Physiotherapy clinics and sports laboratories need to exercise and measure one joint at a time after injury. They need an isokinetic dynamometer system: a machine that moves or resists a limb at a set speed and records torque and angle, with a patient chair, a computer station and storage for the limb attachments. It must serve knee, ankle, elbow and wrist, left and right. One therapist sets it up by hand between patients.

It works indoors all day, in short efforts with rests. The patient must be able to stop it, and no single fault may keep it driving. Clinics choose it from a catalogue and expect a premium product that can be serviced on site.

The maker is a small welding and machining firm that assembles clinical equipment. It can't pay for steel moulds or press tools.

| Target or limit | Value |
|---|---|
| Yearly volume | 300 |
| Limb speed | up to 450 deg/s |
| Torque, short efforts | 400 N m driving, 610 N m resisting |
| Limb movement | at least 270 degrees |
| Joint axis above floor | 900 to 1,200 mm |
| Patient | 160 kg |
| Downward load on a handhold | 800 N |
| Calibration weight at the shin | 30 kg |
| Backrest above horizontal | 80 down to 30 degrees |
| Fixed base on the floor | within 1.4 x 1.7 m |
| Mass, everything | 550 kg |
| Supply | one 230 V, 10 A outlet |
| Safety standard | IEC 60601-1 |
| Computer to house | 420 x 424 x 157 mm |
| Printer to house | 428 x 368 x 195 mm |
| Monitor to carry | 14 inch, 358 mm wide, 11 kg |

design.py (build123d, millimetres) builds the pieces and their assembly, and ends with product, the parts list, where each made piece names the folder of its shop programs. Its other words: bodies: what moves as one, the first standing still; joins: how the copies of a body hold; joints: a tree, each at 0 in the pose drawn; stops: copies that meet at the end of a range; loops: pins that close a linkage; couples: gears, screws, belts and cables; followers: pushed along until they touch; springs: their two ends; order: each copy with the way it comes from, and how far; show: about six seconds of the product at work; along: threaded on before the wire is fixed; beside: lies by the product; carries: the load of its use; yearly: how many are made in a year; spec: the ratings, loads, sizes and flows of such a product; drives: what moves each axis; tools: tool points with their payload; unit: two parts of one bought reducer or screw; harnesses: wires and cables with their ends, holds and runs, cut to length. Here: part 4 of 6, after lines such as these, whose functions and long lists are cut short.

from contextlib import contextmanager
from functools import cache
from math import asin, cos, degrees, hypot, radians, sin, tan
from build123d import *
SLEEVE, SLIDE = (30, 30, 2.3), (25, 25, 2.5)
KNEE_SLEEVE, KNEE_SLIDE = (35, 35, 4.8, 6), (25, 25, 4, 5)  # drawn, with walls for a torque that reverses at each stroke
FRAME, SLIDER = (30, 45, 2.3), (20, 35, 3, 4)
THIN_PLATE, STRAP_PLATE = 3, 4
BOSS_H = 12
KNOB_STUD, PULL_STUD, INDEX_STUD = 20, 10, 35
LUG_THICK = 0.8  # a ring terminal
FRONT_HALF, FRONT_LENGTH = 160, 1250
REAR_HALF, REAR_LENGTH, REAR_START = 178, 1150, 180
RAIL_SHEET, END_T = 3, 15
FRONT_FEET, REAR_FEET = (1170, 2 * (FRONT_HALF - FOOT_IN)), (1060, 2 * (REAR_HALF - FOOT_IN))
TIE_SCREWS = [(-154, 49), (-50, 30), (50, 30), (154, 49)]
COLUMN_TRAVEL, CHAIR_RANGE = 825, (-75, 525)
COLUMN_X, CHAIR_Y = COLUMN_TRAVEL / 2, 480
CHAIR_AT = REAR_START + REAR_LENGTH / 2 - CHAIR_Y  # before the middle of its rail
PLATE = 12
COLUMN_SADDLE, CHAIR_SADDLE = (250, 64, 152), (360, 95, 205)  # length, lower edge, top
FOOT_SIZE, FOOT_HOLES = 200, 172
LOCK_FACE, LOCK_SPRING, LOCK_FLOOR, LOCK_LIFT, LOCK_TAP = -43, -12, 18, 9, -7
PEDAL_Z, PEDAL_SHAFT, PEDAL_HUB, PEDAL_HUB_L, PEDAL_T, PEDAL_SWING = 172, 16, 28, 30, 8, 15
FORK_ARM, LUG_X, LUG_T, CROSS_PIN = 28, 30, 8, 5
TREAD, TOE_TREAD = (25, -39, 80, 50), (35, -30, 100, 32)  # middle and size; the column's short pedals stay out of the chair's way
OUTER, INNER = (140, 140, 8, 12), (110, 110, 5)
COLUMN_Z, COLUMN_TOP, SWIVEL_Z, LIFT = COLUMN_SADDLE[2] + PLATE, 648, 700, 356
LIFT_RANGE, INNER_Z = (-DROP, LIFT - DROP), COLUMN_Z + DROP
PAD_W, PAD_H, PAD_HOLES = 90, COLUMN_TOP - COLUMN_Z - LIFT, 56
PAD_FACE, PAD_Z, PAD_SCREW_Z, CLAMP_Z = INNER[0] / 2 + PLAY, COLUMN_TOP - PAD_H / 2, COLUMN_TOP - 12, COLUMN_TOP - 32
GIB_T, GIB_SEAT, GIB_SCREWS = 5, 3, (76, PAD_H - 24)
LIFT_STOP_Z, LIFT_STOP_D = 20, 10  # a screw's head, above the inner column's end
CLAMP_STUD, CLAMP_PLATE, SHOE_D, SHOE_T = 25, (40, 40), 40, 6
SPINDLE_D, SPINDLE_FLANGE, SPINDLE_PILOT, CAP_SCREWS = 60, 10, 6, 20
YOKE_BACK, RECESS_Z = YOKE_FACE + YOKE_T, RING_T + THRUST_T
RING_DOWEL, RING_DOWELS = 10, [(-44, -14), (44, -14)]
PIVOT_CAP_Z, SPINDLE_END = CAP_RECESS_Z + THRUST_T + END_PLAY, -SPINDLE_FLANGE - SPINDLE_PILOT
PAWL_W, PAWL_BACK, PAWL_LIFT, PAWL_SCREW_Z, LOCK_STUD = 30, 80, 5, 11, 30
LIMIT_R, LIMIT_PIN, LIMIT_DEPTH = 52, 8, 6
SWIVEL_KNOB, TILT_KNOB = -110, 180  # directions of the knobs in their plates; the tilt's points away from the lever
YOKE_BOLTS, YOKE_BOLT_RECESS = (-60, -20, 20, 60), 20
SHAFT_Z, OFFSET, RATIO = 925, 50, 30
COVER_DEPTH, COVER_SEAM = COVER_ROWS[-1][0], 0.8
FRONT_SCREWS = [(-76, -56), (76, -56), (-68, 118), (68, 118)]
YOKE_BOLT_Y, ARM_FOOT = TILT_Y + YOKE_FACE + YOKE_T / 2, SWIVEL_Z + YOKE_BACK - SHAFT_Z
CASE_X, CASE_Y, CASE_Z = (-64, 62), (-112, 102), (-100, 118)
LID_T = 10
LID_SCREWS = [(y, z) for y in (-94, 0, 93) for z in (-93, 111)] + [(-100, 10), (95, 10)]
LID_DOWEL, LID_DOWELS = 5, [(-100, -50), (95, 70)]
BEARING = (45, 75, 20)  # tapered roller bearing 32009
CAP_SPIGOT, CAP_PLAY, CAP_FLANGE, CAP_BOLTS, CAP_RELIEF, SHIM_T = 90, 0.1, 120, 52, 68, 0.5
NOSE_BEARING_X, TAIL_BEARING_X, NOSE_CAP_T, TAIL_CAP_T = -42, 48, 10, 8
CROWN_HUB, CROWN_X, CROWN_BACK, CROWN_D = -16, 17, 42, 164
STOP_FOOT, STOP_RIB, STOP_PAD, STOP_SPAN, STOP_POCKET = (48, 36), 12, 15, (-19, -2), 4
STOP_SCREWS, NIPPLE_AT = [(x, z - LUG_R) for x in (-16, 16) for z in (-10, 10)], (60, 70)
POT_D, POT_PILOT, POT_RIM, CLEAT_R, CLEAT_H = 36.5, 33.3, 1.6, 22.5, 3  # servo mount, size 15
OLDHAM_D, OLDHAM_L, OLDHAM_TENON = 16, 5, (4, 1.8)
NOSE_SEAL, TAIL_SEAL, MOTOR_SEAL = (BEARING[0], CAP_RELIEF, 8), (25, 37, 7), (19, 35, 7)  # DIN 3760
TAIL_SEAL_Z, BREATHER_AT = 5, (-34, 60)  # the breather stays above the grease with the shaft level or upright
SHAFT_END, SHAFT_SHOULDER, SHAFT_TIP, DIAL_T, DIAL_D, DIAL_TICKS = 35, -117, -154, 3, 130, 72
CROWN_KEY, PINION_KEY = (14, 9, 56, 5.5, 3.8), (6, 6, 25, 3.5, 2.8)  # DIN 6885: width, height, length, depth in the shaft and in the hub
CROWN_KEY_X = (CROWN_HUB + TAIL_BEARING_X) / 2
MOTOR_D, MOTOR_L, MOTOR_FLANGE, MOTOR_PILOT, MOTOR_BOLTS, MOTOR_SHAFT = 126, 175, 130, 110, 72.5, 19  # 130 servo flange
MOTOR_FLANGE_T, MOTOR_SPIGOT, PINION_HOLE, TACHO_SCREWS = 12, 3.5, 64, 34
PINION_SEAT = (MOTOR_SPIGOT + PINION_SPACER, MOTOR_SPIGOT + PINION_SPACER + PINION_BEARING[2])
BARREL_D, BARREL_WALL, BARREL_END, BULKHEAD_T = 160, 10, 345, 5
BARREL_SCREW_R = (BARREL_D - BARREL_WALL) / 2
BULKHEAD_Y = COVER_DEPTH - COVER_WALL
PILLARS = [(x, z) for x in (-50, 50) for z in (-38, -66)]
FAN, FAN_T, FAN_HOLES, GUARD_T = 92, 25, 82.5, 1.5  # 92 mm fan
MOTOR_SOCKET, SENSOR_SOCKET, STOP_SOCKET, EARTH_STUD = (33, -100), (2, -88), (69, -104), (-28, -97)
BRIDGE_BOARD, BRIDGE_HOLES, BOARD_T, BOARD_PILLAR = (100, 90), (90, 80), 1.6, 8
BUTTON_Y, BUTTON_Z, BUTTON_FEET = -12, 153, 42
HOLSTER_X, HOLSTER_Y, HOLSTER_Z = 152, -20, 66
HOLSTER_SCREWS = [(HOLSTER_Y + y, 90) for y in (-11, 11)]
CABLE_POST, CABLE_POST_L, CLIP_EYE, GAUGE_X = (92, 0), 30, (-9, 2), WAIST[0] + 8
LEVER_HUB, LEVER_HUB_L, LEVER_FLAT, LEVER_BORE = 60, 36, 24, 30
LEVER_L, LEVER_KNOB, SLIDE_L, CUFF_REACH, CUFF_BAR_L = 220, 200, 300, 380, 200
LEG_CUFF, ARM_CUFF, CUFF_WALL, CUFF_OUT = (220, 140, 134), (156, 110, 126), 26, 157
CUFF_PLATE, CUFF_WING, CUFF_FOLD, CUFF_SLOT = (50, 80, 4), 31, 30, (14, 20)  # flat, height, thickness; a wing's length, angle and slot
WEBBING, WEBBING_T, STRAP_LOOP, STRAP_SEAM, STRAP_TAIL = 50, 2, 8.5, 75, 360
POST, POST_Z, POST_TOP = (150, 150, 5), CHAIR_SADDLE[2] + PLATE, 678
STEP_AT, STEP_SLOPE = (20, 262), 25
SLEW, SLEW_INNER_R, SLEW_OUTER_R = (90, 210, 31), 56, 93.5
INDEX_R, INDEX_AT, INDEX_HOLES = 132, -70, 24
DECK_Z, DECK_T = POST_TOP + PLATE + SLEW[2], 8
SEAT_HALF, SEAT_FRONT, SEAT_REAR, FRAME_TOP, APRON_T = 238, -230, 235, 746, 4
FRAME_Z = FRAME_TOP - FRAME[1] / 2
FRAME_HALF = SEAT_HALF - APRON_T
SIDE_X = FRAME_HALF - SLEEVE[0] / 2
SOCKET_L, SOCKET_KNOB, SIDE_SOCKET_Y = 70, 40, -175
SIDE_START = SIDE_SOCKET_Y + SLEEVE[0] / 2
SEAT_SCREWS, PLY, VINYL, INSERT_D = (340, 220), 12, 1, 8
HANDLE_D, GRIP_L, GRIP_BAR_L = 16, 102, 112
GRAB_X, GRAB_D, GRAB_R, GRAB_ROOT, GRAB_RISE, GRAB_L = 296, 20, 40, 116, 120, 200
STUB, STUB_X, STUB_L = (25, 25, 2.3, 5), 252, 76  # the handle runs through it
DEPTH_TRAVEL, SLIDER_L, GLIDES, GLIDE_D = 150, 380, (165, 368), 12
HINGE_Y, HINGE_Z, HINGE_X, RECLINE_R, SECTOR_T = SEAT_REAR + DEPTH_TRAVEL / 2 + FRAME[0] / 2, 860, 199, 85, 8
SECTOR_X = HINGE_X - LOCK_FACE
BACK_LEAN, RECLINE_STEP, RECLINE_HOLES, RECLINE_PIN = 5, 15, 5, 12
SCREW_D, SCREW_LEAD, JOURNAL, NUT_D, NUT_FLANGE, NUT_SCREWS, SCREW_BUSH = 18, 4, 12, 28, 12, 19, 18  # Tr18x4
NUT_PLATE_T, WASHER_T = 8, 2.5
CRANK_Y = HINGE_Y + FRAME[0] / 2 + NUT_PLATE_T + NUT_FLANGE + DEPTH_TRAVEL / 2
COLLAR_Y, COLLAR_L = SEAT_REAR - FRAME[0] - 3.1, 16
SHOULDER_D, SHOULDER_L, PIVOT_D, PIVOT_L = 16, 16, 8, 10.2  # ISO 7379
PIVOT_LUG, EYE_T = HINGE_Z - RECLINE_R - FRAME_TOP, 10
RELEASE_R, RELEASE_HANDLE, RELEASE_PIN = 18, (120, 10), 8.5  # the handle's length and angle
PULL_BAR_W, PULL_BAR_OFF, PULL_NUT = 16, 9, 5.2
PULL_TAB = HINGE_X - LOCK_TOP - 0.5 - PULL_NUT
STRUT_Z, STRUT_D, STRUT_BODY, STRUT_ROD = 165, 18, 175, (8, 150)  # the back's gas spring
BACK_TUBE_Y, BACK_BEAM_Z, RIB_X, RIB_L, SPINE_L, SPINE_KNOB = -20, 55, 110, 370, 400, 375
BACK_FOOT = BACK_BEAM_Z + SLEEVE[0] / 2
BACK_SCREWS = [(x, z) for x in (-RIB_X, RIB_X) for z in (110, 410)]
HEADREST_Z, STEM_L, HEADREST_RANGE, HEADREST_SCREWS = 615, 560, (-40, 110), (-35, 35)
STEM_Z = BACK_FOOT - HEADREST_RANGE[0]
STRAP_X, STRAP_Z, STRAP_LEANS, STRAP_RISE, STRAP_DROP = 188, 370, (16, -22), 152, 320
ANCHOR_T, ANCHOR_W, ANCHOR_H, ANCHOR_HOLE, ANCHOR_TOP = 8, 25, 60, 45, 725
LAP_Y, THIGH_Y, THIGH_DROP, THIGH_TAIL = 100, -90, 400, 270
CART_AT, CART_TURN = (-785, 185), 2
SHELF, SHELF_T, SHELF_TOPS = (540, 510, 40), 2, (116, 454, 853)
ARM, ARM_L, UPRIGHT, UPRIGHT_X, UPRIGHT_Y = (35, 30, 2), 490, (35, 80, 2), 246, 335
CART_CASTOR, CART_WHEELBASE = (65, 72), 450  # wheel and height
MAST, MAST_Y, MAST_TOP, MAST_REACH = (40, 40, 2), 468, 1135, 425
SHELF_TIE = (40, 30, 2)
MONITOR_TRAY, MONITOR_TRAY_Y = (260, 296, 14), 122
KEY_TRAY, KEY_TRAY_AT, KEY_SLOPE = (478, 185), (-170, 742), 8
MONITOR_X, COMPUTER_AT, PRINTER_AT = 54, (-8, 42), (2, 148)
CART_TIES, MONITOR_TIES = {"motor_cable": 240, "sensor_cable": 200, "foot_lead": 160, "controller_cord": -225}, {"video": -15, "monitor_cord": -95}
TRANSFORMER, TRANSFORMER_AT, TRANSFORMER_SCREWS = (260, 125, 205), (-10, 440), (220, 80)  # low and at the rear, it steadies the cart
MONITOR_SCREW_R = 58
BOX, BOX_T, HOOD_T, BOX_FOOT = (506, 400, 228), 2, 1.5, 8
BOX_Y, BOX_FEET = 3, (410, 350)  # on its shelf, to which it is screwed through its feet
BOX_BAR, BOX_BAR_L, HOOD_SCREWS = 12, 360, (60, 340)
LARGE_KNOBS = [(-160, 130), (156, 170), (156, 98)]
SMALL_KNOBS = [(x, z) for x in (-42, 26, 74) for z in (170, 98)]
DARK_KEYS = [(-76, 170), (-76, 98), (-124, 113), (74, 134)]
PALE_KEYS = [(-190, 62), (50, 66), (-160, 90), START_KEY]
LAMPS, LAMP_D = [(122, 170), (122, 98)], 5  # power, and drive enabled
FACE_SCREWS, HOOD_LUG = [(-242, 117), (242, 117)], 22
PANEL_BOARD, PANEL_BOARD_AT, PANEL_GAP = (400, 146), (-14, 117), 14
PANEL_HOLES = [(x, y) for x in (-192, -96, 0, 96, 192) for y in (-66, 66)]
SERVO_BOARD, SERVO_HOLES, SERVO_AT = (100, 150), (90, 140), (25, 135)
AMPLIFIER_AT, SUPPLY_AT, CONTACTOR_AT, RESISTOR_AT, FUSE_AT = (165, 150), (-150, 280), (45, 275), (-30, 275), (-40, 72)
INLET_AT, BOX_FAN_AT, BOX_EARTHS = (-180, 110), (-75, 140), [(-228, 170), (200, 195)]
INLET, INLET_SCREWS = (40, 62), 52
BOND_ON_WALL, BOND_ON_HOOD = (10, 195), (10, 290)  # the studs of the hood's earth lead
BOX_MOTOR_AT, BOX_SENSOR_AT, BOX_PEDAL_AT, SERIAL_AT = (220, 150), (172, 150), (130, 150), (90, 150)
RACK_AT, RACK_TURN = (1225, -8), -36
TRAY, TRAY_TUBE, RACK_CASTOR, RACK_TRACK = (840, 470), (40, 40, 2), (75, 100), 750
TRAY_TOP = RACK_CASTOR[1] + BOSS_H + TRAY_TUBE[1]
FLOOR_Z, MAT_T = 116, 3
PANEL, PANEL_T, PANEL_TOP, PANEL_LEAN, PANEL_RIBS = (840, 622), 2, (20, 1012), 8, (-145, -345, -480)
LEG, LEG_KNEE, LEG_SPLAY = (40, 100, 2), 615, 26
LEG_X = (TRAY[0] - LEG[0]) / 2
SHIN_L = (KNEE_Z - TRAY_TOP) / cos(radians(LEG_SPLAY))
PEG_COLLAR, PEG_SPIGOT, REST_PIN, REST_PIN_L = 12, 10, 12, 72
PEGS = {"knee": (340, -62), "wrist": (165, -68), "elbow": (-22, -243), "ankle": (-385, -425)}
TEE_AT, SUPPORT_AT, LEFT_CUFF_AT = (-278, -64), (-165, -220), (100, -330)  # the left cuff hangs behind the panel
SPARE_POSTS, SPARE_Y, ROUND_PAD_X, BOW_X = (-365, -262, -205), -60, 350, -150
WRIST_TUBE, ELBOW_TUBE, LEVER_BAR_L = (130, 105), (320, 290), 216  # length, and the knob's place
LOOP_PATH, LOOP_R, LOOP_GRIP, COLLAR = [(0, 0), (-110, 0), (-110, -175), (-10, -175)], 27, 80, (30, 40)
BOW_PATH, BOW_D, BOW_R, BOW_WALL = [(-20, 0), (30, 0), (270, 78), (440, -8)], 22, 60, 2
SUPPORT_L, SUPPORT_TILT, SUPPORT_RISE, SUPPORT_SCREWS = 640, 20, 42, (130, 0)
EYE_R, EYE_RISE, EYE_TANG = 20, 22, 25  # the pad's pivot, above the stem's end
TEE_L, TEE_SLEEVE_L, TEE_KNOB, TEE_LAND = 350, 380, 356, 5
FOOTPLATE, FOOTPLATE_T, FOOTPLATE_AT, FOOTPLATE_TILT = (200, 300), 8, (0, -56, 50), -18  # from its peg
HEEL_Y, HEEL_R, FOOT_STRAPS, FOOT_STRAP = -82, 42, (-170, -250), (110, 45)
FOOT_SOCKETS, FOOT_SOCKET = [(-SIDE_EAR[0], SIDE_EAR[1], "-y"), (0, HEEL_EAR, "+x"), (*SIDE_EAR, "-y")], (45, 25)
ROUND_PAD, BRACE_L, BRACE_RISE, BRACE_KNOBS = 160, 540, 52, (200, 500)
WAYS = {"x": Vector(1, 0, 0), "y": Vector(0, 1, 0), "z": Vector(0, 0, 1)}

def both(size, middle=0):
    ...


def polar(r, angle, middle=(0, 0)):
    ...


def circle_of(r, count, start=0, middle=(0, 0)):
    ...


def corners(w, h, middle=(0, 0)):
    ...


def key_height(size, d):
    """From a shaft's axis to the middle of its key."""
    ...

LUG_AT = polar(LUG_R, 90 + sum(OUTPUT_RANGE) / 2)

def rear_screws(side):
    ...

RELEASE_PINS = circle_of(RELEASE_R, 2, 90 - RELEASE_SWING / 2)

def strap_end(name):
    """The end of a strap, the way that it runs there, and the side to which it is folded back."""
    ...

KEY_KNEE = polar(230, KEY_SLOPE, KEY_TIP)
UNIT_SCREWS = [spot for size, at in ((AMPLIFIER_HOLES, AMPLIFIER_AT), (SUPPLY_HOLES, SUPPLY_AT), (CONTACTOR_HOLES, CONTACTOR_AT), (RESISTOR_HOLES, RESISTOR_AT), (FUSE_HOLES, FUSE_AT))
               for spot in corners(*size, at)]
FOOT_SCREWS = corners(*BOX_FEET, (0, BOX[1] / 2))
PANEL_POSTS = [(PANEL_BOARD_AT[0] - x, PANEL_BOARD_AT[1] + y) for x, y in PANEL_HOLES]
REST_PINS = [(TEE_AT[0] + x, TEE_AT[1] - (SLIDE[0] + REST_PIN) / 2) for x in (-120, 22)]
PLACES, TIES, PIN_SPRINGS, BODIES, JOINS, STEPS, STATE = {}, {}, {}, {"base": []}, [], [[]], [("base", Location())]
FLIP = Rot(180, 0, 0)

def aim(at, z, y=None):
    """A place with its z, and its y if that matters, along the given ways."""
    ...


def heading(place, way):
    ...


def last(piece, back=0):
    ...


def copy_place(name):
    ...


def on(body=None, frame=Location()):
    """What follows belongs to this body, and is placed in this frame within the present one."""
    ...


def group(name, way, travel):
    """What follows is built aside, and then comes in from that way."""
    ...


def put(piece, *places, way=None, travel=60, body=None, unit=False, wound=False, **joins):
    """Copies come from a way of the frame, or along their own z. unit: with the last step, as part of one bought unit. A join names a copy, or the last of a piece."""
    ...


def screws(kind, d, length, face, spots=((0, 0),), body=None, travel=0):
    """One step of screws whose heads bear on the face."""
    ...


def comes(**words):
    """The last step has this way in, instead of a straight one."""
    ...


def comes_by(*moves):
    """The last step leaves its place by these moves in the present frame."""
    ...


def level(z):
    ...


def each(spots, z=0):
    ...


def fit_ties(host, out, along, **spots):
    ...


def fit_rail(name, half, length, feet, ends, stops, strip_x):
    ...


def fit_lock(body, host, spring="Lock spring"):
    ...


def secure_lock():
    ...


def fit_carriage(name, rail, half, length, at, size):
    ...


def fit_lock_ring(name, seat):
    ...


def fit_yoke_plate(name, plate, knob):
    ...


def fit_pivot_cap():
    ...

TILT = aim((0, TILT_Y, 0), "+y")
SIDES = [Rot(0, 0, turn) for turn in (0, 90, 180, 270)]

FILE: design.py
def fit_column():
    with group("column", "+z", 60):
        put("Post foot", level(COLUMN_SADDLE[2]))
        put("Outer column", level(COLUMN_Z), weld="Post foot")
        put("Clamp plate", aim((OUTER[0] / 2, 0, CLAMP_Z), "+x"), weld="Outer column")
        for side in SIDES[:2]:
            with on(frame=side * aim((0, 0, PAD_Z), "+x")):
                put("Gib", level(PAD_FACE), way="+y", travel=PAD_H + 10)
                put("Gib screw", *each(corners(*GIB_SCREWS), PAD_FACE + GIB_SEAT))
                put("Gib nut", *each(corners(*GIB_SCREWS), OUTER[0] / 2))
        put("Brake shoe", aim((INNER[0] / 2, 0, CLAMP_Z), "+x"))
        comes(path=[[-20, 0, 0], [0, 0, 60]])
        for side in SIDES[2:]:
            put("Upper pad", side * aim((PAD_FACE, 0, PAD_Z), "+x"), way="+z", travel=PAD_H + 10)
            screws("Button", 4, 14, side * aim((OUTER[0] / 2, 0, PAD_SCREW_Z), "+x"), corners(PAD_HOLES, 0))
        with on("inner column"), group("inner column", "+z", 560):
            put("Inner column", level(INNER_Z))
            with on(frame=level(SWIVEL_Z)):
                put("Column cap", level(-SPINDLE_FLANGE), weld="Inner column")
                fit_lock_ring("swivel", "Column cap")
                put("Gas spring", level(SPINDLE_END), way="-z", travel=560)
            put("Gas spring rod", level(COLUMN_Z), body="column carriage", unit=True)
        screws("Cap", 6, 10, aim((0, INNER[0] / 2, INNER_Z + LIFT_STOP_Z), "+y"), body="inner column", travel=30)
        put("Nut", level(COLUMN_SADDLE[2]) * FLIP)
        put("Clamp lever", aim((INNER[0] / 2 + SHOE_T + CLAMP_STUD, 0, CLAMP_Z), "+x"), body="height clamp")
    screws("Button", 8, 20, level(COLUMN_Z), corners(FOOT_HOLES, FOOT_HOLES))
    with on("yoke"), group("yoke", "+z", 60):
        with on(frame=level(SWIVEL_Z)):
            fit_yoke_plate("swivel", "Yoke base", SWIVEL_KNOB)
        with group("yoke arm", "+z", 30), on(frame=level(SHAFT_Z) * TILT):
            fit_yoke_plate("tilt", "Yoke arm", TILT_KNOB)
        screws("Cap", 12, 50, Pos(0, YOKE_BOLT_Y, SWIVEL_Z + RECESS_Z) * FLIP, [(x, 0) for x in YOKE_BOLTS])
    with on("inner column", level(SWIVEL_Z)):
        fit_pivot_cap()


def fit_socket(kind, place, wall):
    put(kind, place)
    put(f"{kind} nut", place * level(-wall) * FLIP, travel=20)


def clamp_earth_lug(number, wall):
    put("Earth stud nut", STATE[-1][1].inverse() * copy_place(f"Earth stud-{number}") * level(-wall - 4 - LUG_THICK) * FLIP, travel=14)


AXLE, MOTOR, FACE = aim((0, 0, 0), "+x"), aim((0, CASE_Y[0], OFFSET), "+y"), aim((0, -BULKHEAD_Y, 0), "-y")
HEAD_SOCKETS = {"Motor": MOTOR_SOCKET, "Sensor": SENSOR_SOCKET, "Signal": STOP_SOCKET}


def fit_gearing():
    # The case is packed with grease, and lid, shims and motor flange are bedded in liquid gasket; neither is drawn
    put("Gear case")
    put("Breather", Pos(*BREATHER_AT, CASE_Z[1]))
    put("Needle bearing", aim((0, CASE_Y[1], OFFSET), "+y"), press="Gear case")
    with on("rotor", MOTOR), group("pinion", "-z", 220):
        put("Pinion")
        put("Pinion inner ring", level(PINION_SEAT[0]), travel=210, press="Pinion")
        put("Pinion outer ring", level(PINION_SEAT[0]), body="head", unit=True)
        put("Pinion nut", level(PINION_SEAT[1]), travel=200)
    put("Pinion spacer", MOTOR * level(MOTOR_SPIGOT), way="-y")
    with on(frame=aim((CASE_X[0], 0, 0), "-x")):
        put("Cap shim")
        put("Nose cap", press="Bearing cup-1")
        screws("Cap", 6, 20, level(NOSE_CAP_T), circle_of(CAP_BOLTS, 6))
    with on("output", AXLE), group("output shaft", "+z", 240):
        put("Output shaft")
        put("Crown key", Pos(0, key_height(CROWN_KEY, BEARING[0]), CROWN_KEY_X), way="+y")
        put("Crown wheel", press="Output shaft")
        put("Dowel 16x32", Pos(*LUG_AT, CROWN_BACK - 15), press="Crown wheel")
        for place in (level(NOSE_BEARING_X) * FLIP, level(TAIL_BEARING_X)):
            put("Bearing cone", place, travel=130, press="Output shaft")
            put("Bearing cup", place, body="head", unit=True)
        put("Coupling hub", level(TAIL_BEARING_X + BEARING[2]), glue="Output shaft")
        put("Coupling disc", level(TAIL_BEARING_X + BEARING[2]))
    put("Shaft seal", aim((CASE_X[0] - NOSE_CAP_T, 0, 0), "-x"), travel=100, press="Nose cap")
    with on(frame=AXLE * level(CASE_X[1])):
        put("Dowel 5x20", *each(LID_DOWELS, -11), press="Gear case")
        with group("case lid", "+z", 40):
            put("Case lid")
            put("Stop block", way="-z")
            screws("Sunk", 6, 12, level(LID_T), STOP_SCREWS)
            put("Stop pad", *each(corners(STOP_RIB + STOP_PAD, 0)), way="-z", glue="Stop block")
            put("Grease nipple", Pos(*NIPPLE_AT, LID_T))
        screws("Cap", 6, 20, level(LID_T), LID_SCREWS)
        put("Cap shim", level(LID_T))
        with group("tail cap", "+z", 60):
            put("Tail cap", level(LID_T), press="Bearing cup-2")
            put("Tail seal", level(LID_T + TAIL_SEAL_Z), way="-z", press="Tail cap")
        screws("Cap", 6, 16, level(LID_T + TAIL_CAP_T), circle_of(CAP_BOLTS, 6))
        with group("angle sensor", "+z", 20):
            put("Angle sensor", level(LID_T + TAIL_CAP_T))
            with on("output"):
                put("Angle sensor shaft", level(LID_T + TAIL_CAP_T), unit=True)
                put("Coupling hub", aim((0, 0, TAIL_BEARING_X + BEARING[2] + OLDHAM_L - CASE_X[1]), "-z", "+x"), glue="Angle sensor shaft")
        for spot, out in zip(circle_of(CLEAT_R, 3), circle_of(1, 3)):
            put("Sensor cleat", Pos(*spot, LID_T + TAIL_CAP_T), way=out, travel=8)
        screws("Button", 3, 8, level(LID_T + TAIL_CAP_T + CLEAT_H), circle_of(CLEAT_R, 3))
    for turn, way in ((0, "+z"), (180, "-z")):
        put("Strain gauge", AXLE * Rot(0, 0, turn), way=way, travel=20, body="output", glue="Output shaft")

def fit_motor():
    with on(frame=MOTOR):
        with group("motor", "-z", 100):
            put("Motor")
            with on("rotor"):
                put("Armature", unit=True)
                put("Motor seal", level(MOTOR_SPIGOT - MOTOR_SEAL[2]) * FLIP, way="+z", body="head", press="Motor")
                put("Pinion key", Pos(0, key_height(PINION_KEY, MOTOR_SHAFT), 23), way="+y")
            put("Tachometer", level(-MOTOR_L) * FLIP)
            screws("Cap", 4, 12, level(-MOTOR_L - 3) * FLIP, circle_of(TACHO_SCREWS, 2))
        screws("Cap", 8, 25, level(-MOTOR_FLANGE_T) * FLIP, circle_of(MOTOR_BOLTS, 4, 45))
    put("Bulkhead pillar", *[aim((x, CASE_Y[0], z), "-y") for x, z in PILLARS])
    with on(frame=FACE):
        with group("bulkhead", "+z", 200):
            put("Bulkhead")
            put("Barrel", Pos(0, OFFSET))
            screws("Cap", 4, 12, Pos(0, OFFSET, -BULKHEAD_T) * FLIP, circle_of(BARREL_SCREW_R, 4, 45))
            for kind, spot in HEAD_SOCKETS.items():
                fit_socket(f"{kind} socket", Pos(*spot), BULKHEAD_T)
            fit_socket("Earth stud", Pos(*EARTH_STUD), BULKHEAD_T)
        screws("Sunk", 5, 12, Location(), PILLARS)
        with on(frame=Pos(0, OFFSET, BARREL_END - BULKHEAD_T - BULKHEAD_Y)):
            with group("fan", "+z", 40):
                put("End ring")
                put("Fan guard", level(-GUARD_T), way="-z")
                put("Fan", level(-GUARD_T), way="-z")
                screws("Button", 4, 16, level(BULKHEAD_T), corners(FAN_HOLES, FAN_HOLES))
            screws("Button", 4, 12, level(BULKHEAD_T), circle_of(BARREL_SCREW_R, 8))


def fit_head():
    with group("head", "-y", 80):
        fit_gearing()
        fit_motor()
        put("Dowel 10x20", *[aim((x, CASE_Y[1] - 9, z), "+y") for x, z in RING_DOWELS], press="Gear case")
        put("Trunnion hub", aim((0, CASE_Y[1], 0), "+y"))
        with on(frame=level(CASE_Z[0]) * FLIP):
            put("Board pillar", *each(corners(*BRIDGE_HOLES)))
            put("Bridge board", level(BOARD_PILLAR))
            screws("Button", 3, 6, level(BOARD_PILLAR + BOARD_T), corners(*BRIDGE_HOLES))
        with group("stop button", "+z", 30):
            put("Button bracket", Pos(0, BUTTON_Y, CASE_Z[1]))
            fit_socket("Stop button", Pos(0, BUTTON_Y, BUTTON_Z), THIN_PLATE)
        screws("Button", 4, 10, Pos(0, BUTTON_Y, CASE_Z[1] + THIN_PLATE), corners(0, 2 * BUTTON_FEET))
        put("Holster", way="+x")
        screws("Button", 4, 12, AXLE * level(CASE_X[1] + LID_T + 3), HOLSTER_SCREWS)
        with on(frame=aim((CASE_X[0], *CABLE_POST), "-x", "+y")):
            put("Cable post")
            put("Cable clip", level(CABLE_POST_L))
            screws("Button", 5, 10, level(CABLE_POST_L + 2))
        fit_ties("Gear case", "-x", "+z", gauge=(CASE_X[0], 55, -82))
        fit_ties("Gear case", "-z", "+y", sensors=(-10, -88, CASE_Z[0]), barrel=(45, -88, CASE_Z[0]))
        fit_ties("Case lid", "+x", "+z", angle=(CASE_X[1] + LID_T, -68, -60), button=(CASE_X[1] + LID_T, -68, 70))
        clamp_earth_lug(1, BULKHEAD_T)
        put("Front cover", aim((0, 0, 0), "-y"), travel=360)
        screws("Button", 4, 8, aim((0, -COVER_DEPTH, 0), "-y"), FRONT_SCREWS)
        with on(frame=TILT):
            fit_lock_ring("tilt", "Trunnion hub")
        for half, side in (("Lower", -1), ("Upper", 1)):
            put(f"{half} rear cover", aim((0, 0, 0), "+y"))
            comes(path=[[0, 8, 0], [0, 0, side * 200]])
            screws("Button", 4, 12, aim((0, COVER_DEPTH, 0), "+y"), rear_screws(side))
        put("Dial", aim((SHAFT_SHOULDER, 0, 0), "-x"), body="output", glue="Output shaft")
    with on(frame=TILT):
        fit_pivot_cap()
    for kind, spot in HEAD_SOCKETS.items():
        put(f"{kind} plug", FACE * Pos(*spot))
    put("Hand stop", Pos(HOLSTER_X, HOLSTER_Y, HOLSTER_Z + 1.5), travel=110, rests="Holster")


def weld_boss(tube_place, z, host):
    put("Knob boss", tube_place * aim((0, (KNEE_SLEEVE if host == "Lever tube" else SLEEVE)[0] / 2, z), "+y"), weld=host)


def fit_knob(tube_place, z, body=None, knob="Star knob", stud=KNOB_STUD, empty=False):
    """Its tip bears on the tube that slides inside; in an empty sleeve it is screwed home."""
    put(knob, tube_place * aim((0, SLEEVE[0] / 2 + BOSS_H if empty else SLIDE[0] / 2 + stud, z), "+y"), travel=stud + 10, body=body)


def weld_lever(tube_piece, knob_z, side):
    place = aim((0, -LEVER_FLAT, LEVER_HUB_L / 2), "-y", side)
    put("Lever hub")
    put(tube_piece, place, weld="Lever hub")
    if knob_z:
        weld_boss(place, knob_z, tube_piece)
    return place


def fit_cuff(kind, face, host):
    """On a face whose z points away from the bar and whose y runs along the limb."""
    with on(frame=face * aim((0, 0, CUFF_PLATE[2]), "+y", "-z")):
        put("Cuff plate", way="-y", weld=host)
        put(f"{kind} cuff", way="-y", glue="Cuff plate")  # by self-adhesive hook-and-loop tape, which only keeps the pad in place and lets it off for cleaning
        put(f"{kind} cuff strap", tie="Cuff plate")
        comes(in_place="threaded")


def fit_cuff_slide(side):
    """For the right (1) or the left (-1) knee. Either goes into the knee lever, and has its plate in front of the shin."""
    mid, half = LEVER_HUB_L / 2, SLIDE[0] / 2
    put("Slide tube", aim((0, -CUFF_REACH - half, mid), "+y"))
    put("Cuff bar", Pos(0, -CUFF_REACH, mid + half), weld="Slide tube")
    fit_cuff("Leg", aim((side * half, -CUFF_REACH, CUFF_OUT), (side, 0, 0), "+y"), "Cuff bar")


def fit_knee_attachment():
    with on(frame=aim((SHAFT_SHOULDER - DIAL_T, 0, 0), "-x")):
        with group("knee attachment", "+z", 50):
            lever = weld_lever("Lever tube", LEVER_KNOB, "+z")
            with on("cuff slide"), group("cuff slide", "-y", 180):
                fit_cuff_slide(1)
            fit_knob(lever, LEVER_KNOB, "cuff knob")
        put("Shaft knob", level(LEVER_HUB_L))


ANCHORS = {"Lap belt": aim((-FRAME_HALF - ANCHOR_T, LAP_Y, ANCHOR_TOP), "-x"), "Thigh strap": aim((-SIDE_X, THIGH_Y, FRAME_TOP - FRAME[1]), "-y")}
# The buckles stand outside the cushion, so that a tongue goes in from above
BUCKLES = [aim((side * (FRAME_HALF + ANCHOR_T), y, ANCHOR_TOP), (side, 0, 0)) for side, y in ((1, THIGH_Y + 10), (1, LAP_Y), (1, LAP_Y + 65), (-1, LAP_Y + 65))]


def fit_strap(piece, place):
    end, run, side = ((0, v.X, v.Y) for v in strap_end(piece))
    with on(frame=place):
        put("Belt plate", travel=20)
        screws("Button", 8, 12, level(THIN_PLATE))
        put("Tongue", aim(end, side, -Vector(run)), travel=10)
        put(piece, tie="Belt plate, Tongue")  # the tongue's bar locks it under load
        comes(in_place="threaded")


def fit_seat():
    sockets = [aim((side * FRAME_HALF, SIDE_SOCKET_Y, FRAME_Z), (-side, 0, 0), "-z") for side in (-1, 1)]
    front = aim((0, SEAT_FRONT + APRON_T, FRAME_Z), "+y", "+x")
    with group("seat frame", "+z", 60):
        put("Seat deck", level(DECK_Z))
        put("Seat spacer", *each(corners(*SEAT_SCREWS), DECK_Z + DECK_T), weld="Seat deck")
        for x, socket in zip(both(2 * SIDE_X), sockets):
            put("Seat side", aim((x, SIDE_START, FRAME_Z), "+y"), way="+z", weld="Seat deck")
            put("Socket", socket, way="+z", weld="Seat side")
            weld_boss(socket, SOCKET_KNOB, "Socket")
        put("Seat rear bar", aim((FRAME[0] - FRAME_HALF, SEAT_REAR - FRAME[0] / 2, FRAME_Z), "+x"), way="+z", weld="Seat side-1, Seat side-2")
        put("Socket", front, way="+z", weld="Seat deck")
        weld_boss(front, SOCKET_KNOB, "Socket")
        put("Seat apron", level(FRAME_Z), weld="Seat side-1, Seat side-2, Socket")
        for anchor in (*ANCHORS.values(), *BUCKLES):
            put("Strap anchor", anchor, way="-z", weld="Seat side-1" if anchor.position.X < 0 else "Seat side-2")
        put("Screw bush", aim((0, SEAT_REAR - FRAME[0], FRAME_Z), "+y"), way="-y", travel=35, press="Seat rear bar")
        fit_knob(front, SOCKET_KNOB, knob="Lock knob", stud=LOCK_STUD, empty=True)
    screws("Cap", 8, 25, level(DECK_Z + DECK_T), circle_of(SLEW_INNER_R, 6))
    for side, socket, handle in zip((-1, 1), sockets, ("Left grab handle", "Grab handle")):
        with on(frame=Pos(0, SIDE_SOCKET_Y, FRAME_Z)), group(f"grab handle {side:+}", (side, 0, 0), 70):
            put("Handle stub", aim((side * STUB_X, 0, 0), (-side, 0, 0)))
            put(handle, Pos(side * GRAB_X, 0), way=(side, 0, 0), travel=STUB_L, weld="Handle stub")
            put("Grab grip", aim((side * GRAB_X, GRAB_L, GRAB_RISE), "+y"), travel=110, press=handle)
        fit_knob(socket, SOCKET_KNOB)


BACK = Pos(0, HINGE_Y, HINGE_Z) * Rot(-BACK_LEAN, 0, 0)
RELEASE = aim((0, HINGE_Y, HINGE_Z - RECLINE_R), "-y")

# The middle of an eye, with z toward its screw's head and y away from its lug's foot
RELEASE_PIVOT = RELEASE * aim((0, 0, PIVOT_L / 2 - PULL_BAR_OFF), "-z")
STRUT_X = -RIB_X - (LUG_T + PIVOT_L) / 2
STRUT_FOOT = aim((STRUT_X, HINGE_Y + FRAME[0] / 2 + PIVOT_LUG, FRAME_Z), "-x", "+y")
STRUT_HEAD = aim((STRUT_X, BACK_TUBE_Y + SLEEVE[0] / 2 + PIVOT_LUG, STRUT_Z), "-x", "+y")


def weld_lug(pivot, host):
    with on(frame=pivot):
        put("Pivot lug", level(-PIVOT_L / 2), way="+y", weld=host)


def fit_back_slider():
    screw = aim((0, 0, FRAME_Z), "+y", "+x")
    with on("back slider"), group("back slider", "+y", 240):
        put("Slider bar", aim((-FRAME_HALF, HINGE_Y, FRAME_Z), "+x"))
        sliders = [aim((x, HINGE_Y - FRAME[0] / 2, FRAME_Z), "-y") for x in both(2 * SIDE_X)]
        put("Slider tube", *sliders, weld="Slider bar")
        put("Hinge plate", *each(corners(2 * HINGE_X + PLATE, 0, (0, HINGE_Y)), HINGE_Z), weld="Slider bar")
        nut = aim((0, HINGE_Y + FRAME[0] / 2 + NUT_PLATE_T, FRAME_Z), "+y")
        put("Nut plate", nut * level(-NUT_PLATE_T), weld="Slider bar")
        for pivot in (STRUT_FOOT, RELEASE_PIVOT):
            weld_lug(pivot, "Slider bar")
        # Only the right tube is guided sideways; the left floats, and so takes up the spacing of the two weldments
        for number, (slider, faces) in enumerate(zip(sliders, ((1, 3), range(4))), 1):
            put("Glide", *[slider * SIDES[k] * aim((SLIDER[k % 2] / 2, 0, z), "+x") for k in faces for z in GLIDES], travel=10, press=f"Slider tube-{number}")
        put("Lead nut", nut, travel=170)
        put("Lead screw", screw, body="crank", unit=True)
        screws("Cap", 5, 20, nut * level(NUT_FLANGE), circle_of(NUT_SCREWS, 2))
        put("Thrust washer", screw * level(SEAT_REAR), way="-y", body="crank")
    with on("crank"):
        put("Screw collar", screw * level(COLLAR_Y - COLLAR_L), way="-y", travel=20)
        put("Spring pin", Pos(0, COLLAR_Y - COLLAR_L / 2, FRAME_Z), press="Screw collar, Lead screw")
        put("Crank", screw * level(CRANK_Y))
        put("Spring pin", Pos(0, CRANK_Y + COLLAR_L / 2, FRAME_Z), press="Crank, Lead screw")


def upholster(name, inserts):
    with on(frame=level(VINYL)):
        put(f"{name} board")
        put("Wood insert", *each(inserts), press=f"{name} board")
        put(f"{name} foam", glue=f"{name} board")
        put(f"{name} cover", travel=130, glue=f"{name} foam")
        put(f"{name} backing", way="-z", sew=f"{name} cover")


def fit_back():
    front, rear = both(SLEEVE[0], BACK_TUBE_Y)
    spine = Pos(0, BACK_TUBE_Y, BACK_FOOT)
    with group("back frame", "+z", 160):
        put("Back beam", aim((-SECTOR_X, BACK_TUBE_Y, BACK_BEAM_Z), "+x"))
        put("Spine", spine, weld="Back beam")
        weld_boss(spine, SPINE_KNOB, "Spine")
        put("Back rib", *[Pos(x, 0) * spine for x in both(2 * RIB_X)], weld="Back beam")
        put("Back tie", aim((0, rear, STRAP_Z), "+y"), weld="Spine, Back rib-1, Back rib-2")
        weld_lug(STRUT_HEAD, "Back rib-1")
        for side in (-1, 1):
            put("Recline sector", Pos(side * (SECTOR_X + SECTOR_T / 2), 0), way=(side, 0, 0), weld="Back beam")
            put("Hinge boss", aim((side * SECTOR_X, 0, 0), (-side, 0, 0)), weld="Recline sector")
    put("Shoulder screw", *[aim((side * (HINGE_X - 0.5), 0, 0), (-side, 0, 0)) for side in (-1, 1)])
    with on(frame=aim((0, front - VINYL, 0), "-y")), group("back cushion", "+z", 60):
        put("Back board")
        put("Wood insert", *each(BACK_SCREWS), press="Back board")
        put("Back boxing")
        put("Back backing", way="-z", sew="Back boxing")
        seams = ["Back boxing", "Lumbar cover", "Shoulder cover"]
        for k, name in enumerate(("Lumbar", "Shoulder", "Left bolster", "Right bolster"), 1):
            put(f"{name} foam", level(PLY), travel=110, glue="Back board")
            put(f"{name} cover", level(PLY), travel=110, glue=f"{name} foam", sew=", ".join(seams[:k]))
    screws("Cap", 6, 12, aim((0, front + SLEEVE[2], 0), "+y"), BACK_SCREWS, travel=45)
    for x, lean in zip(both(2 * STRAP_X), STRAP_LEANS):
        fit_strap("Shoulder strap", aim((x, rear + ANCHOR_T, STRAP_Z), "+y") * Rot(0, 0, lean))
    with on("headrest"), group("headrest", "+z", 400):
        with on(frame=aim((0, BACK_TUBE_Y - SLIDE[0] / 2, HEADREST_Z), "-y")):
            upholster("Headrest", [(0, z) for z in HEADREST_SCREWS])
        put("Headrest stem", Pos(0, BACK_TUBE_Y, STEM_Z), way="+y")
        screws("Cap", 6, 12, aim((0, BACK_TUBE_Y - SLIDE[0] / 2 + SLIDE[2], HEADREST_Z), "+y"), [(0, z) for z in HEADREST_SCREWS], travel=40)
    fit_knob(spine, SPINE_KNOB, "headrest knob")


def fit_recline_release():
    face = level(-EYE_T / 2) * FLIP
    with on("recline lever", RELEASE * level(PIVOT_L / 2 - PULL_BAR_OFF)):
        put("Release lever", way="+y")
        for spot in RELEASE_PINS:
            screws("Cap", 5, 10, Pos(*spot) * face)
        put("Pull knob", Pos(*polar(*RELEASE_HANDLE)) * face)
    put("Pivot screw", RELEASE_PIVOT * level(PIVOT_L / 2), travel=25, body="back slider")


def fit_back_spring():
    """It outweighs the freed back at every angle, and raises it slowly."""
    head, foot = (BACK * STRUT_HEAD).position, STRUT_FOOT.position
    down = (foot - head).normalized()
    put("Back spring", Plane(head, WAYS["x"], down).location, way="+y", body="back spring")
    put("Back spring rod", Plane(foot, WAYS["x"], -down).location, body="back spring rod", unit=True)
    put("Pivot screw", BACK * STRUT_HEAD * level(PIVOT_L / 2), travel=25, body="back")
    put("Pivot screw", STRUT_FOOT * level(PIVOT_L / 2), travel=25, body="back slider")


def fit_chair():
    with on("chair carriage"):
        with group("chair post", "+z", 60):
            put("Post foot", level(CHAIR_SADDLE[2]))
            put("Chair post", level(POST_Z), weld="Post foot")
            put("Post plate", level(POST_TOP), weld="Chair post")
            for turn, way in ((0, "-y"), (180, "+y")):
                put("Post shroud", Rot(0, 0, turn), way=way, travel=160, weld="Post plate")
            for side in (-1, 1):
                with on(frame=aim((side * POST[0] / 2, *STEP_AT), "+z", (side, 0, 0)) * Rot(-STEP_SLOPE, 0, 0)):
                    put("Post step", way="+y", travel=10, weld="Chair post")
                    put("Tread", Pos(0, TREAD[2] / 2, PEDAL_T) * Rot(0, 0, 90), travel=20, glue="Post step")
            with on(frame=aim((*polar(INDEX_R, INDEX_AT), POST_TOP), "-z")):
                fit_lock("seat pin", "Post plate")
                secure_lock()
                put("Index handle", level(LOCK_TAP + INDEX_STUD), body="seat pin")
        screws("Button", 8, 20, level(POST_Z), corners(FOOT_HOLES, FOOT_HOLES))
        put("Turntable outer ring", level(POST_TOP + PLATE))
        put("Turntable inner ring", level(POST_TOP + PLATE), body="seat", unit=True)
        screws("Cap", 8, 30, level(POST_TOP + PLATE + 19), circle_of(SLEW_OUTER_R, 6))
    with on("seat"):
        fit_seat()
        fit_back_slider()
        with on(frame=level(FRAME_TOP)), group("seat cushion", "+z", 160):
            upholster("Seat", corners(*SEAT_SCREWS))
        screws("Cap", 6, 35, level(DECK_Z) * FLIP, corners(*SEAT_SCREWS), travel=120)
        fit_strap("Lap belt", ANCHORS["Lap belt"] * Pos(0, -ANCHOR_HOLE))
        fit_strap("Thigh strap", ANCHORS["Thigh strap"] * Pos(0, -ANCHOR_HOLE) * Rot(0, 0, 180))
        for anchor in BUCKLES:
            put("Buckle", anchor * Pos(0, -ANCHOR_HOLE), travel=20)
            screws("Button", 8, 12, anchor * Pos(0, -ANCHOR_HOLE, 4))
    with on("back", BACK):
        fit_back()
    for k, (name, side) in enumerate((("left recline pin", -1), ("right recline pin", 1)), 1):
        put("Dowel 12x50", aim((side * (HINGE_X + 50), HINGE_Y, HINGE_Z - LIMIT_R), (-side, 0, 0)), body="back slider", press=f"Hinge plate-{k}")
        with on("back slider", aim((side * HINGE_X, HINGE_Y, HINGE_Z - RECLINE_R), (-side, 0, 0))):
            with group(name, "+z", 60):
                fit_lock(name, f"Hinge plate-{k}")
            secure_lock()
        with on(name, RELEASE * Rot(0, 0, 90 - 90 * side)), group(f"{name} bar", "-x", 36):
            tab = aim((PULL_TAB, 0, 0), "+x")
            put("Pull bar")
            put("Pull bar screw", tab * level(-THIN_PLATE) * FLIP, travel=45)
            put("Pull bar nut", tab)
    fit_recline_release()
    fit_back_spring()


BOX_SOCKETS = [("Motor", BOX_MOTOR_AT), ("Sensor", BOX_SENSOR_AT), ("Signal", BOX_PEDAL_AT), ("Signal", SERIAL_AT)]


def rear_wall(spot):
    return aim((spot[0], BOX[1], spot[1]), "+y")


def fit_bond_stud(place, host, wall):
    put("Bond stud", place, way=heading(place, "-z"), travel=20, press=host)
    put("Bond nut", place * level(wall + LUG_THICK), travel=20)


def fit_controller():
    front, board = aim((0, 0, 0), "-y"), aim((PANEL_BOARD_AT[0], PANEL_GAP, PANEL_BOARD_AT[1]), "+y")
    put("Controller chassis")
    put("Hood bar", *each(corners(BOX[0] - BOX_BAR, 0), BOX_T + BOX_BAR / 2), weld="Controller chassis")
    put("Panel standoff", *[aim((x, 0, z), "+y") for x, z in PANEL_POSTS], way="-y", press="Controller chassis")
    put("Floor standoff", *each(corners(*SERVO_HOLES, SERVO_AT)), way="-z", press="Controller chassis")
    put("Clinch nut M4", *[spot * FLIP for spot in each(UNIT_SCREWS)], *each(FOOT_SCREWS, BOX_T), travel=10, press="Controller chassis")
    put("Clinch nut M3", *[rear_wall(spot) * level(-BOX_T) * FLIP for spot in corners(INLET_SCREWS, 0, INLET_AT)], travel=10, press="Controller chassis")
    fit_bond_stud(rear_wall(BOND_ON_WALL) * FLIP, "Controller chassis", BOX_T)
    put("Rubber foot", *each(FOOT_SCREWS), way="-z", glue="Controller chassis")
    with group("panel board", "+y", 30):
        put("Panel board", board)
        for piece, spots in (("Potentiometer", LARGE_KNOBS + SMALL_KNOBS), ("Dark key", DARK_KEYS), ("Pale key", PALE_KEYS), ("Lamp", LAMPS)):
            put(piece, *[front * spot for spot in each(spots)], solder="Panel board")
    screws("Button", 3, 6, board * level(BOARD_T), PANEL_HOLES)
    for k, spot in enumerate(LARGE_KNOBS + SMALL_KNOBS, 1):
        put("Large knob" if spot in LARGE_KNOBS else "Small knob", front * Pos(*spot), press=f"Potentiometer-{k}")
    for kind, spot in BOX_SOCKETS:
        fit_socket(f"{kind} socket", rear_wall(spot), BOX_T)
    for spot in BOX_EARTHS:
        fit_socket("Earth stud", rear_wall(spot), BOX_T)
    put("Mains inlet", rear_wall(INLET_AT))
    screws("Button", 3, 8, rear_wall(INLET_AT) * level(3), corners(INLET_SCREWS, 0))
    put("Fan", rear_wall(BOX_FAN_AT) * level(-BOX_T), way="-y")
    screws("Button", 4, 12, rear_wall(BOX_FAN_AT), corners(FAN_HOLES, FAN_HOLES))
    put("Servo board", Pos(*SERVO_AT, BOX_T + BOARD_PILLAR), travel=220)
    screws("Button", 3, 6, Pos(*SERVO_AT, BOX_T + BOARD_PILLAR + BOARD_T), corners(*SERVO_HOLES))
    for piece, spot in (("Amplifier", AMPLIFIER_AT), ("Power supply", SUPPLY_AT), ("Contactor", CONTACTOR_AT), ("Braking resistor", RESISTOR_AT), ("Fuse holder", FUSE_AT)):
        put(piece, Pos(*spot, BOX_T), travel=220)
    screws("Button", 4, 8, level(BOX_T + 2), UNIT_SCREWS)
    fit_ties("Controller chassis", "-y", "+z", wall_sensors=(152, BOX[1] - BOX_T, 70), wall_serial=(110, BOX[1] - BOX_T, 70))
    fit_ties("Controller chassis", "+z", "+y", inner_fan=(-4, 310, BOX_T), inner_sensors=(125, 290, BOX_T), inner_serial=(98, 290, BOX_T))
    for number in (2, 3):
        clamp_earth_lug(number, BOX_T)
    with group("hood", "+z", 220):
        put("Controller hood")
        put("Hood lug", *[aim((x, BOX_T, z), "+y") for x, z in FACE_SCREWS], way="-y", weld="Controller hood")
        fit_bond_stud(Pos(*BOND_ON_HOOD, BOX[2] + HOOD_T / 2) * FLIP, "Controller hood", HOOD_T)
    for side in (-1, 1):
        screws("Button", 4, 12, aim((side * (BOX[0] / 2 + HOOD_T), 0, BOX_T + BOX_BAR / 2), (side, 0, 0)), [(side * y, 0) for y in HOOD_SCREWS])
    screws("Button", 4, 8, front, FACE_SCREWS)


def fit_castors(kind, places):
    for place in places:
        put(f"{kind} castor", place, way="-z")
        put(f"{kind} wheel", place, unit=True)


CART = Pos(*CART_AT) * Rot(0, 0, CART_TURN)
CONTROLLER = Pos(0, BOX_Y, SHELF_TOPS[2] + BOX_FOOT)
KEYS = Pos(0, *KEY_TRAY_AT) * Rot(KEY_SLOPE, 0, 0)
MONITOR = Pos(MONITOR_X, MONITOR_TRAY_Y, MAST_TOP + PLATE + SHELF_T)


def fit_cart():
    middle, castors = SHELF[1] / 2, corners(2 * UPRIGHT_X, CART_WHEELBASE, (0, SHELF[1] / 2))
    with group("cart", "-x", 200):
        for k, top in enumerate(SHELF_TOPS):
            upright = (None, "Lower upright", "Upper upright")[k]
            if upright:
                put(upright, *each(corners(2 * UPRIGHT_X, 0, (0, UPRIGHT_Y)), SHELF_TOPS[k - 1]), weld="Shelf")
            with group(f"shelf {k}", "+z", 60):
                put("Shelf", Pos(0, middle, top))
                for back, x in zip((1, 0), both(2 * UPRIGHT_X)):
                    put("Shelf arm", aim((x, middle - ARM_L / 2, top - SHELF_T - ARM[1] / 2), "+y"), way="-z", weld=f"Shelf, {last(upright, back)}" if upright else "Shelf")
                    if not upright:
                        put("Stud boss", *each([c for c in castors if c[0] == x], CART_CASTOR[1]), way="-z", weld="Shelf arm")
        for y in (MAST_Y, KEY_KNEE[0] - (STRAP_PLATE + SHELF_TIE[0]) / 2):
            put("Shelf tie", aim((ARM[0] / 2 - UPRIGHT_X, y, SHELF_TOPS[2] - SHELF_T - SHELF_TIE[1] / 2), "+x"), way="-z", weld="Shelf, Shelf arm-5, Shelf arm-6")
        put("Keyboard bracket", way="-z", weld="Shelf, Shelf tie")
        put("Keyboard tray", KEYS, way="-y", weld="Keyboard bracket")
        put("Mast", Pos(MONITOR_X / 2, MAST_Y, SHELF_TOPS[2]), weld="Shelf")
        put("Mast arm", aim((MONITOR_X / 2, MAST_Y, MAST_TOP - MAST[1] / 2), "-y"), weld="Mast")
        put("Tray pad", Pos(MONITOR_X / 2, MONITOR_TRAY_Y + 25, MAST_TOP), weld="Mast arm")
        put("Monitor tray", Pos(0, MONITOR_TRAY_Y, MAST_TOP + PLATE + SHELF_T), weld="Tray pad")
        put("Mast plug", aim((MONITOR_X / 2, MAST_Y - MAST_REACH, MAST_TOP - MAST[1] / 2), "-y"), travel=14, press="Mast arm")
        fit_ties("Shelf-2", "+y", "+z", **{name: (x, SHELF[1], SHELF_TOPS[1] - SHELF[2] / 2) for name, x in CART_TIES.items()})
        fit_ties("Shelf-3", "+y", "+z", **{name: (x, SHELF[1], SHELF_TOPS[2] - SHELF[2] / 2) for name, x in MONITOR_TIES.items()})
        put("Transformer", Pos(*TRANSFORMER_AT, SHELF_TOPS[0]), way="+y", travel=150)
        screws("Button", 6, 12, Pos(*TRANSFORMER_AT, SHELF_TOPS[0] - SHELF_T) * FLIP, corners(*TRANSFORMER_SCREWS))
        fit_castors("Cart", [spot * Rot(0, 0, -70) for spot in each(castors)])
    put("Printer", Pos(*PRINTER_AT, SHELF_TOPS[0]), rests="Shelf-1")
    comes_by((0, 0, 40), (0, -380, 0))
    put("Computer", Pos(*COMPUTER_AT, SHELF_TOPS[1]), way="-y", travel=460, rests="Shelf-2")
    put("Keyboard", KEYS * Pos(0, 2 * SHELF_T, SHELF_T), travel=14, rests="Keyboard tray")
    put("Monitor", MONITOR)
    put("Screen", MONITOR, unit=True)
    screws("Button", 5, 10, MONITOR * level(-SHELF_T) * FLIP, circle_of(MONITOR_SCREW_R, 3, 60), travel=90)
    with on(frame=CONTROLLER):
        with group("controller", "-y", 420):
            fit_controller()
        screws("Button", 4, 16, level(-BOX_FOOT - SHELF_T) * Rot(0, 180, 0), FOOT_SCREWS, travel=140)
        for kind, spot in BOX_SOCKETS:
            put(f"{kind} plug", rear_wall(spot))


RACK = Pos(*RACK_AT) * Rot(0, 0, RACK_TURN)
BOARD = Pos(0, *PANEL_TOP) * Rot(90 - PANEL_LEAN, 0, 0)
REAR_BOARD = BOARD * level(-LEG[1] - 2 * PANEL_T) * Rot(0, 180, 0)
STAND_OFF = PLATE + SLEEVE[0] / 2
STOWED_FOOTPLATE = Pos(*PEGS["ankle"]) * Pos(*FOOTPLATE_AT) * Rot(0, 0, FOOTPLATE_TILT)
RACK_SOCKETS = [(BOARD, SUPPORT_AT[0], SUPPORT_AT[1] - 87, "-x"), (REAR_BOARD, ROUND_PAD_X, -140, "+z"), (REAR_BOARD, BOW_X, -140, "+z"), (REAR_BOARD, *LEFT_CUFF_AT, "+z")]


def rack_socket(x, y, side):
    return aim((x, y - SOCKET_L / 2, STAND_OFF), "+y", side)


def weld_rack():
    x, y, z = (TRAY[0] - TRAY_TUBE[1]) / 2, (TRAY[1] - TRAY_TUBE[1]) / 2, TRAY_TOP - TRAY_TUBE[0] / 2
    put("Tray rail", *[aim((side * x, side * y, z), (-side, 0, 0), (0, -side, 0)) for side in (-1, 1)], way="+z")
    put("Tray end", *[aim((side * x, -side * y, z), (0, side, 0), (-side, 0, 0)) for side in (-1, 1)], way="+z", weld="Tray rail-1, Tray rail-2")
    put("Tray floor", level(FLOOR_Z), weld="Tray rail-1, Tray rail-2")
    for k, side in enumerate((-1, 1), 1):
        put("Stud boss", *each(corners(RACK_TRACK, 0, (0, side * y)), RACK_CASTOR[1]), way="-z", weld=f"Tray rail-{k}")
        knee = BOARD * aim((side * LEG_X, -LEG_KNEE, -PANEL_T - LEG[1] / 2), "+y", "-z")
        put("Lower leg", knee * Rot(LEG_SPLAY + PANEL_LEAN, 0, 0) * level(-SHIN_L), weld=f"Tray end-{k}")
        put("Upper leg", knee, weld="Lower leg")
        put("Leg cap", knee * level(LEG_KNEE - 22), weld="Upper leg")
    with on(frame=BOARD):
        with group("front panel", "+z", 60):
            put("Front panel", weld="Upper leg-1, Upper leg-2")
            put("Panel rib", *each([(0, y) for y in PANEL_RIBS]), weld="Front panel")
            put("Peg", *each(PEGS.values()), weld="Front panel")
            put("Rest pin", *each(REST_PINS), weld="Front panel")
            put("Footplate post", STOWED_FOOTPLATE * Pos(*FOOT_SOCKETS[-1][:2], -FOOTPLATE_AT[2]), weld="Front panel")
    with on(frame=REAR_BOARD):
        put("Rear panel", weld="Upper leg-1, Upper leg-2")
        for post in SPARE_POSTS:
            put("Socket pad", Pos(post, SPARE_Y - 28), weld="Rear panel")
            put("Rack post", aim((post, SPARE_Y - 75, PLATE + SLIDE[0] / 2), "+y"), way="+z", weld="Socket pad")
    for board, *socket in RACK_SOCKETS:
        with on(frame=board):
            put("Socket pad", Pos(*socket[:2]), weld="Front panel" if board is BOARD else "Rear panel")
            put("Socket", rack_socket(*socket), way="+z", weld="Socket pad")
            weld_boss(rack_socket(*socket), SOCKET_KNOB, "Socket")
    put("Tray mat", level(FLOOR_Z + PANEL_T) * FLIP, way="+z", travel=40, glue="Tray floor")
    fit_castors("Rack", [spot * Rot(0, 0, 10) for spot in each(corners(RACK_TRACK, 2 * y))])


def hang_attachments():
    mid, half = LEVER_HUB_L / 2, SLIDE[0] / 2
    for k, (name, (x, y)) in enumerate(PEGS.items(), 1):
        with on(frame=Pos(x, y - 0.1, PEG_COLLAR)), group(f"spare {name} attachment", "+z", 60):
            piece, knob = {"knee": ("Lever tube", LEVER_KNOB), "elbow": ("Elbow tube", ELBOW_TUBE[1])}.get(name, ("Lever bar", None))
            lever = weld_lever(piece, knob, "-x")
            JOINS.append([last("Lever hub"), f"Peg-{k}", "rests"])
            if name == "knee":
                with group("spare cuff slide", "-y", 200):
                    put("Slide tube", aim((0, half - CUFF_REACH, mid), "+y"))
                    put("Cuff bar", aim((CUFF_BAR_L / 2, -CUFF_REACH, mid), "-x"), way="-y", weld="Slide tube")
                    fit_cuff("Arm", Pos(-20, -CUFF_REACH, mid + half), "Cuff bar")
            elif name == "wrist":
                # The handle slides on the bar, and goes on with its grip across the shaft or along it
                with group("wrist handle", "-y", 230):
                    slide = lever * level(4)
                    put("Wrist tube", slide)
                    weld_boss(slide, WRIST_TUBE[1], "Wrist tube")
                    with on(frame=Pos(-SLEEVE[0] / 2, -62, mid)):
                        put("Wrist loop", weld="Wrist tube")
                        put("Loop grip", aim((-3, 0, 0), "-x"), press="Wrist loop")
                        comes(along=last("Wrist loop"))
                        fit_hand_collar(aim((LOOP_PATH[-1][0] - 25, LOOP_PATH[-1][1], 0), "+x", "-y"))
                fit_knob(slide, WRIST_TUBE[1])
            elif name == "elbow":
                fit_cuff("Leg", Pos(-8, -185, mid + SLEEVE[0] / 2), piece)
                with group("elbow slide", "-y", 200):
                    put("Slide tube", aim((0, -460, mid), "+y"))
                    put("Grip bar", *[aim((-half, y, mid), "-x") for y in (-372, -448)], weld="Slide tube")
                    fit_hand_collar(aim((-70, -448, mid), "-x", "-y"))
                    put("Hand grip", aim((-half - GRIP_BAR_L, -372, mid), "-x"), travel=110, press=last("Grip bar", 1))
            if knob:
                fit_knob(lever, knob)


def fit_hand_collar(place):
    put("Hand collar", place * level(-COLLAR[1] / 2), travel=80)
    put("Star knob", place * aim((0, HANDLE_D / 2 + KNOB_STUD, 0), "+y"))


def hang_footplate():
    sockets = [aim((x, y, FOOTPLATE_T), "+z", side) for x, y, side in FOOT_SOCKETS]
    with on(frame=STOWED_FOOTPLATE):
        with group("footplate", "+z", 70):
            put("Footplate")
            put("Heel cup", Pos(0, HEEL_Y, FOOTPLATE_T), weld="Footplate")
            for socket in sockets:
                put("Foot socket", socket, weld="Footplate")
                weld_boss(socket, FOOT_SOCKET[1], "Foot socket")
            put("Footplate mat", level(FOOTPLATE_T), glue="Footplate")
            for y in FOOT_STRAPS:
                put("Foot strap", Pos(0, y), tie="Footplate")
                comes(in_place="threaded")
        for socket in sockets:
            fit_knob(socket, FOOT_SOCKET[1], knob="Lock knob", stud=LOCK_STUD, empty=socket is not sockets[-1])

def fit_support_head():
    put("Support lug")
    with on(frame=aim((0, SUPPORT_RISE, 24), "+y")):
        put("Support plate", level(-WEBBING_T), weld="Support lug")
        with group("support pad", "+z", 30):
            upholster("Support", corners(*SUPPORT_SCREWS))
            put("Support strap", wound=True, sew="Support backing")
        screws("Button", 6, 16, level(-WEBBING_T - THIN_PLATE) * FLIP, corners(*SUPPORT_SCREWS))


def fill_rack():
    with on(frame=BOARD):
        with group("limb support", "+y", 640):
            put("Support stem", aim((SUPPORT_AT[0], SUPPORT_AT[1] - EYE_RISE, STAND_OFF), "-y"))
            with on(frame=Pos(*SUPPORT_AT, STAND_OFF + PLATE / 2)):
                put("Stem eye", way="+y", weld="Support stem")
                with group("support head", "+z", 30), on(frame=Rot(0, 0, -SUPPORT_TILT)):
                    fit_support_head()
                put("Clamp lever", level(LUG_T) * Rot(0, 0, -60))
        fit_knob(rack_socket(*RACK_SOCKETS[0][1:]), SOCKET_KNOB)
        comes_by((-260, 0, 0))
        with on(frame=Pos(*TEE_AT, PEG_COLLAR + LEVER_HUB_L / 2)), group("T adapter", "+z", 80):
            stem = aim((0, SLIDE[0] / 2 + TEE_LAND, 0), "-y", "-x")
            put("Tee bar", aim((-TEE_L / 2, 0, (SLEEVE[0] + SLIDE[0]) / 2), "+x"), rests="Rest pin-1, Rest pin-2")
            put("Tee stem", stem, way="-z", weld="Tee bar")
            weld_boss(stem, TEE_KNOB, "Tee stem")
            fit_knob(stem, TEE_KNOB, empty=True)
        hang_attachments()
        hang_footplate()
    with on(frame=REAR_BOARD):
        for post in SPARE_POSTS:
            with group(f"adapter {-post}", "+y", 140):
                place = aim((post, SPARE_Y, PLATE + SLIDE[0] / 2), "+y", "-z")
                put("Wrist tube", place)
                weld_boss(place, WRIST_TUBE[1], "Wrist tube")
            fit_knob(place, WRIST_TUBE[1])
        with group("left cuff slide", "+y", 600), on(frame=Pos(*LEFT_CUFF_AT, STAND_OFF - LEVER_HUB_L / 2) * Rot(0, 0, 180) * Pos(0, CUFF_REACH - SOCKET_L)):
            fit_cuff_slide(-1)
        with group("round pad", "+y", 220):
            put("Cuff bar", aim((ROUND_PAD_X, 5, STAND_OFF), "-y"))
            put("Round plate", Pos(ROUND_PAD_X, 45, STAND_OFF + SLIDE[0] / 2), weld="Cuff bar")
            put("Round pad", Pos(ROUND_PAD_X, 45, STAND_OFF + SLIDE[0] / 2 + 3), glue="Round plate")
        with group("lifting bow", "+y", 140):
            put("Cuff bar", aim((BOW_X, -BOW_D / 2, STAND_OFF), "-y"))
            put("Lifting bow", Pos(BOW_X, 0, STAND_OFF), weld="Cuff bar")
    for board, *socket in RACK_SOCKETS[1:]:
        fit_knob(board * rack_socket(*socket), SOCKET_KNOB)
    with group("brace", "+y", 60):
        brace = aim((-165, (TRAY[1] - TRAY_TUBE[1]) / 2, TRAY_TOP + SLEEVE[0] / 2), "+x")
        put("Brace", brace, rests="Tray rail-2")
        put("Brace arm", brace * Rot(BRACE_RISE, 0, 0) * Rot(0, 180, 0), weld="Brace")
        for z in BRACE_KNOBS:
            weld_boss(brace, z, "Brace")
        for z in BRACE_KNOBS:
            fit_knob(brace, z, empty=True)


REAR_RAIL = Pos(0, REAR_START + REAR_LENGTH / 2) * Rot(0, 0, -90)
COLUMN, HEAD, SEAT = Pos(COLUMN_X, 0), Pos(COLUMN_X, 0, SHAFT_Z), Pos(0, CHAIR_Y)

fit_rail("Front", FRONT_HALF, FRONT_LENGTH, FRONT_FEET, ["Front rail end"] * 2, ["Column stop"] * 2, -COLUMN_X)
with group("chair rail", "+y", 60), on(frame=REAR_RAIL):
    fit_rail("Rear", REAR_HALF, REAR_LENGTH, REAR_FEET, ["Rear rail end", "Joint plate"], ["Rear chair stop", "Front chair stop"], CHAIR_AT - CHAIR_RANGE[0] - COLUMN_TRAVEL)
screws("Cap", 12, 30, aim((0, REAR_START + END_T, 0), "+y"), TIE_SCREWS)
with on(frame=REAR_RAIL):
    fit_carriage("Chair", "Rear", REAR_HALF, REAR_LENGTH, CHAIR_AT, CHAIR_SADDLE)
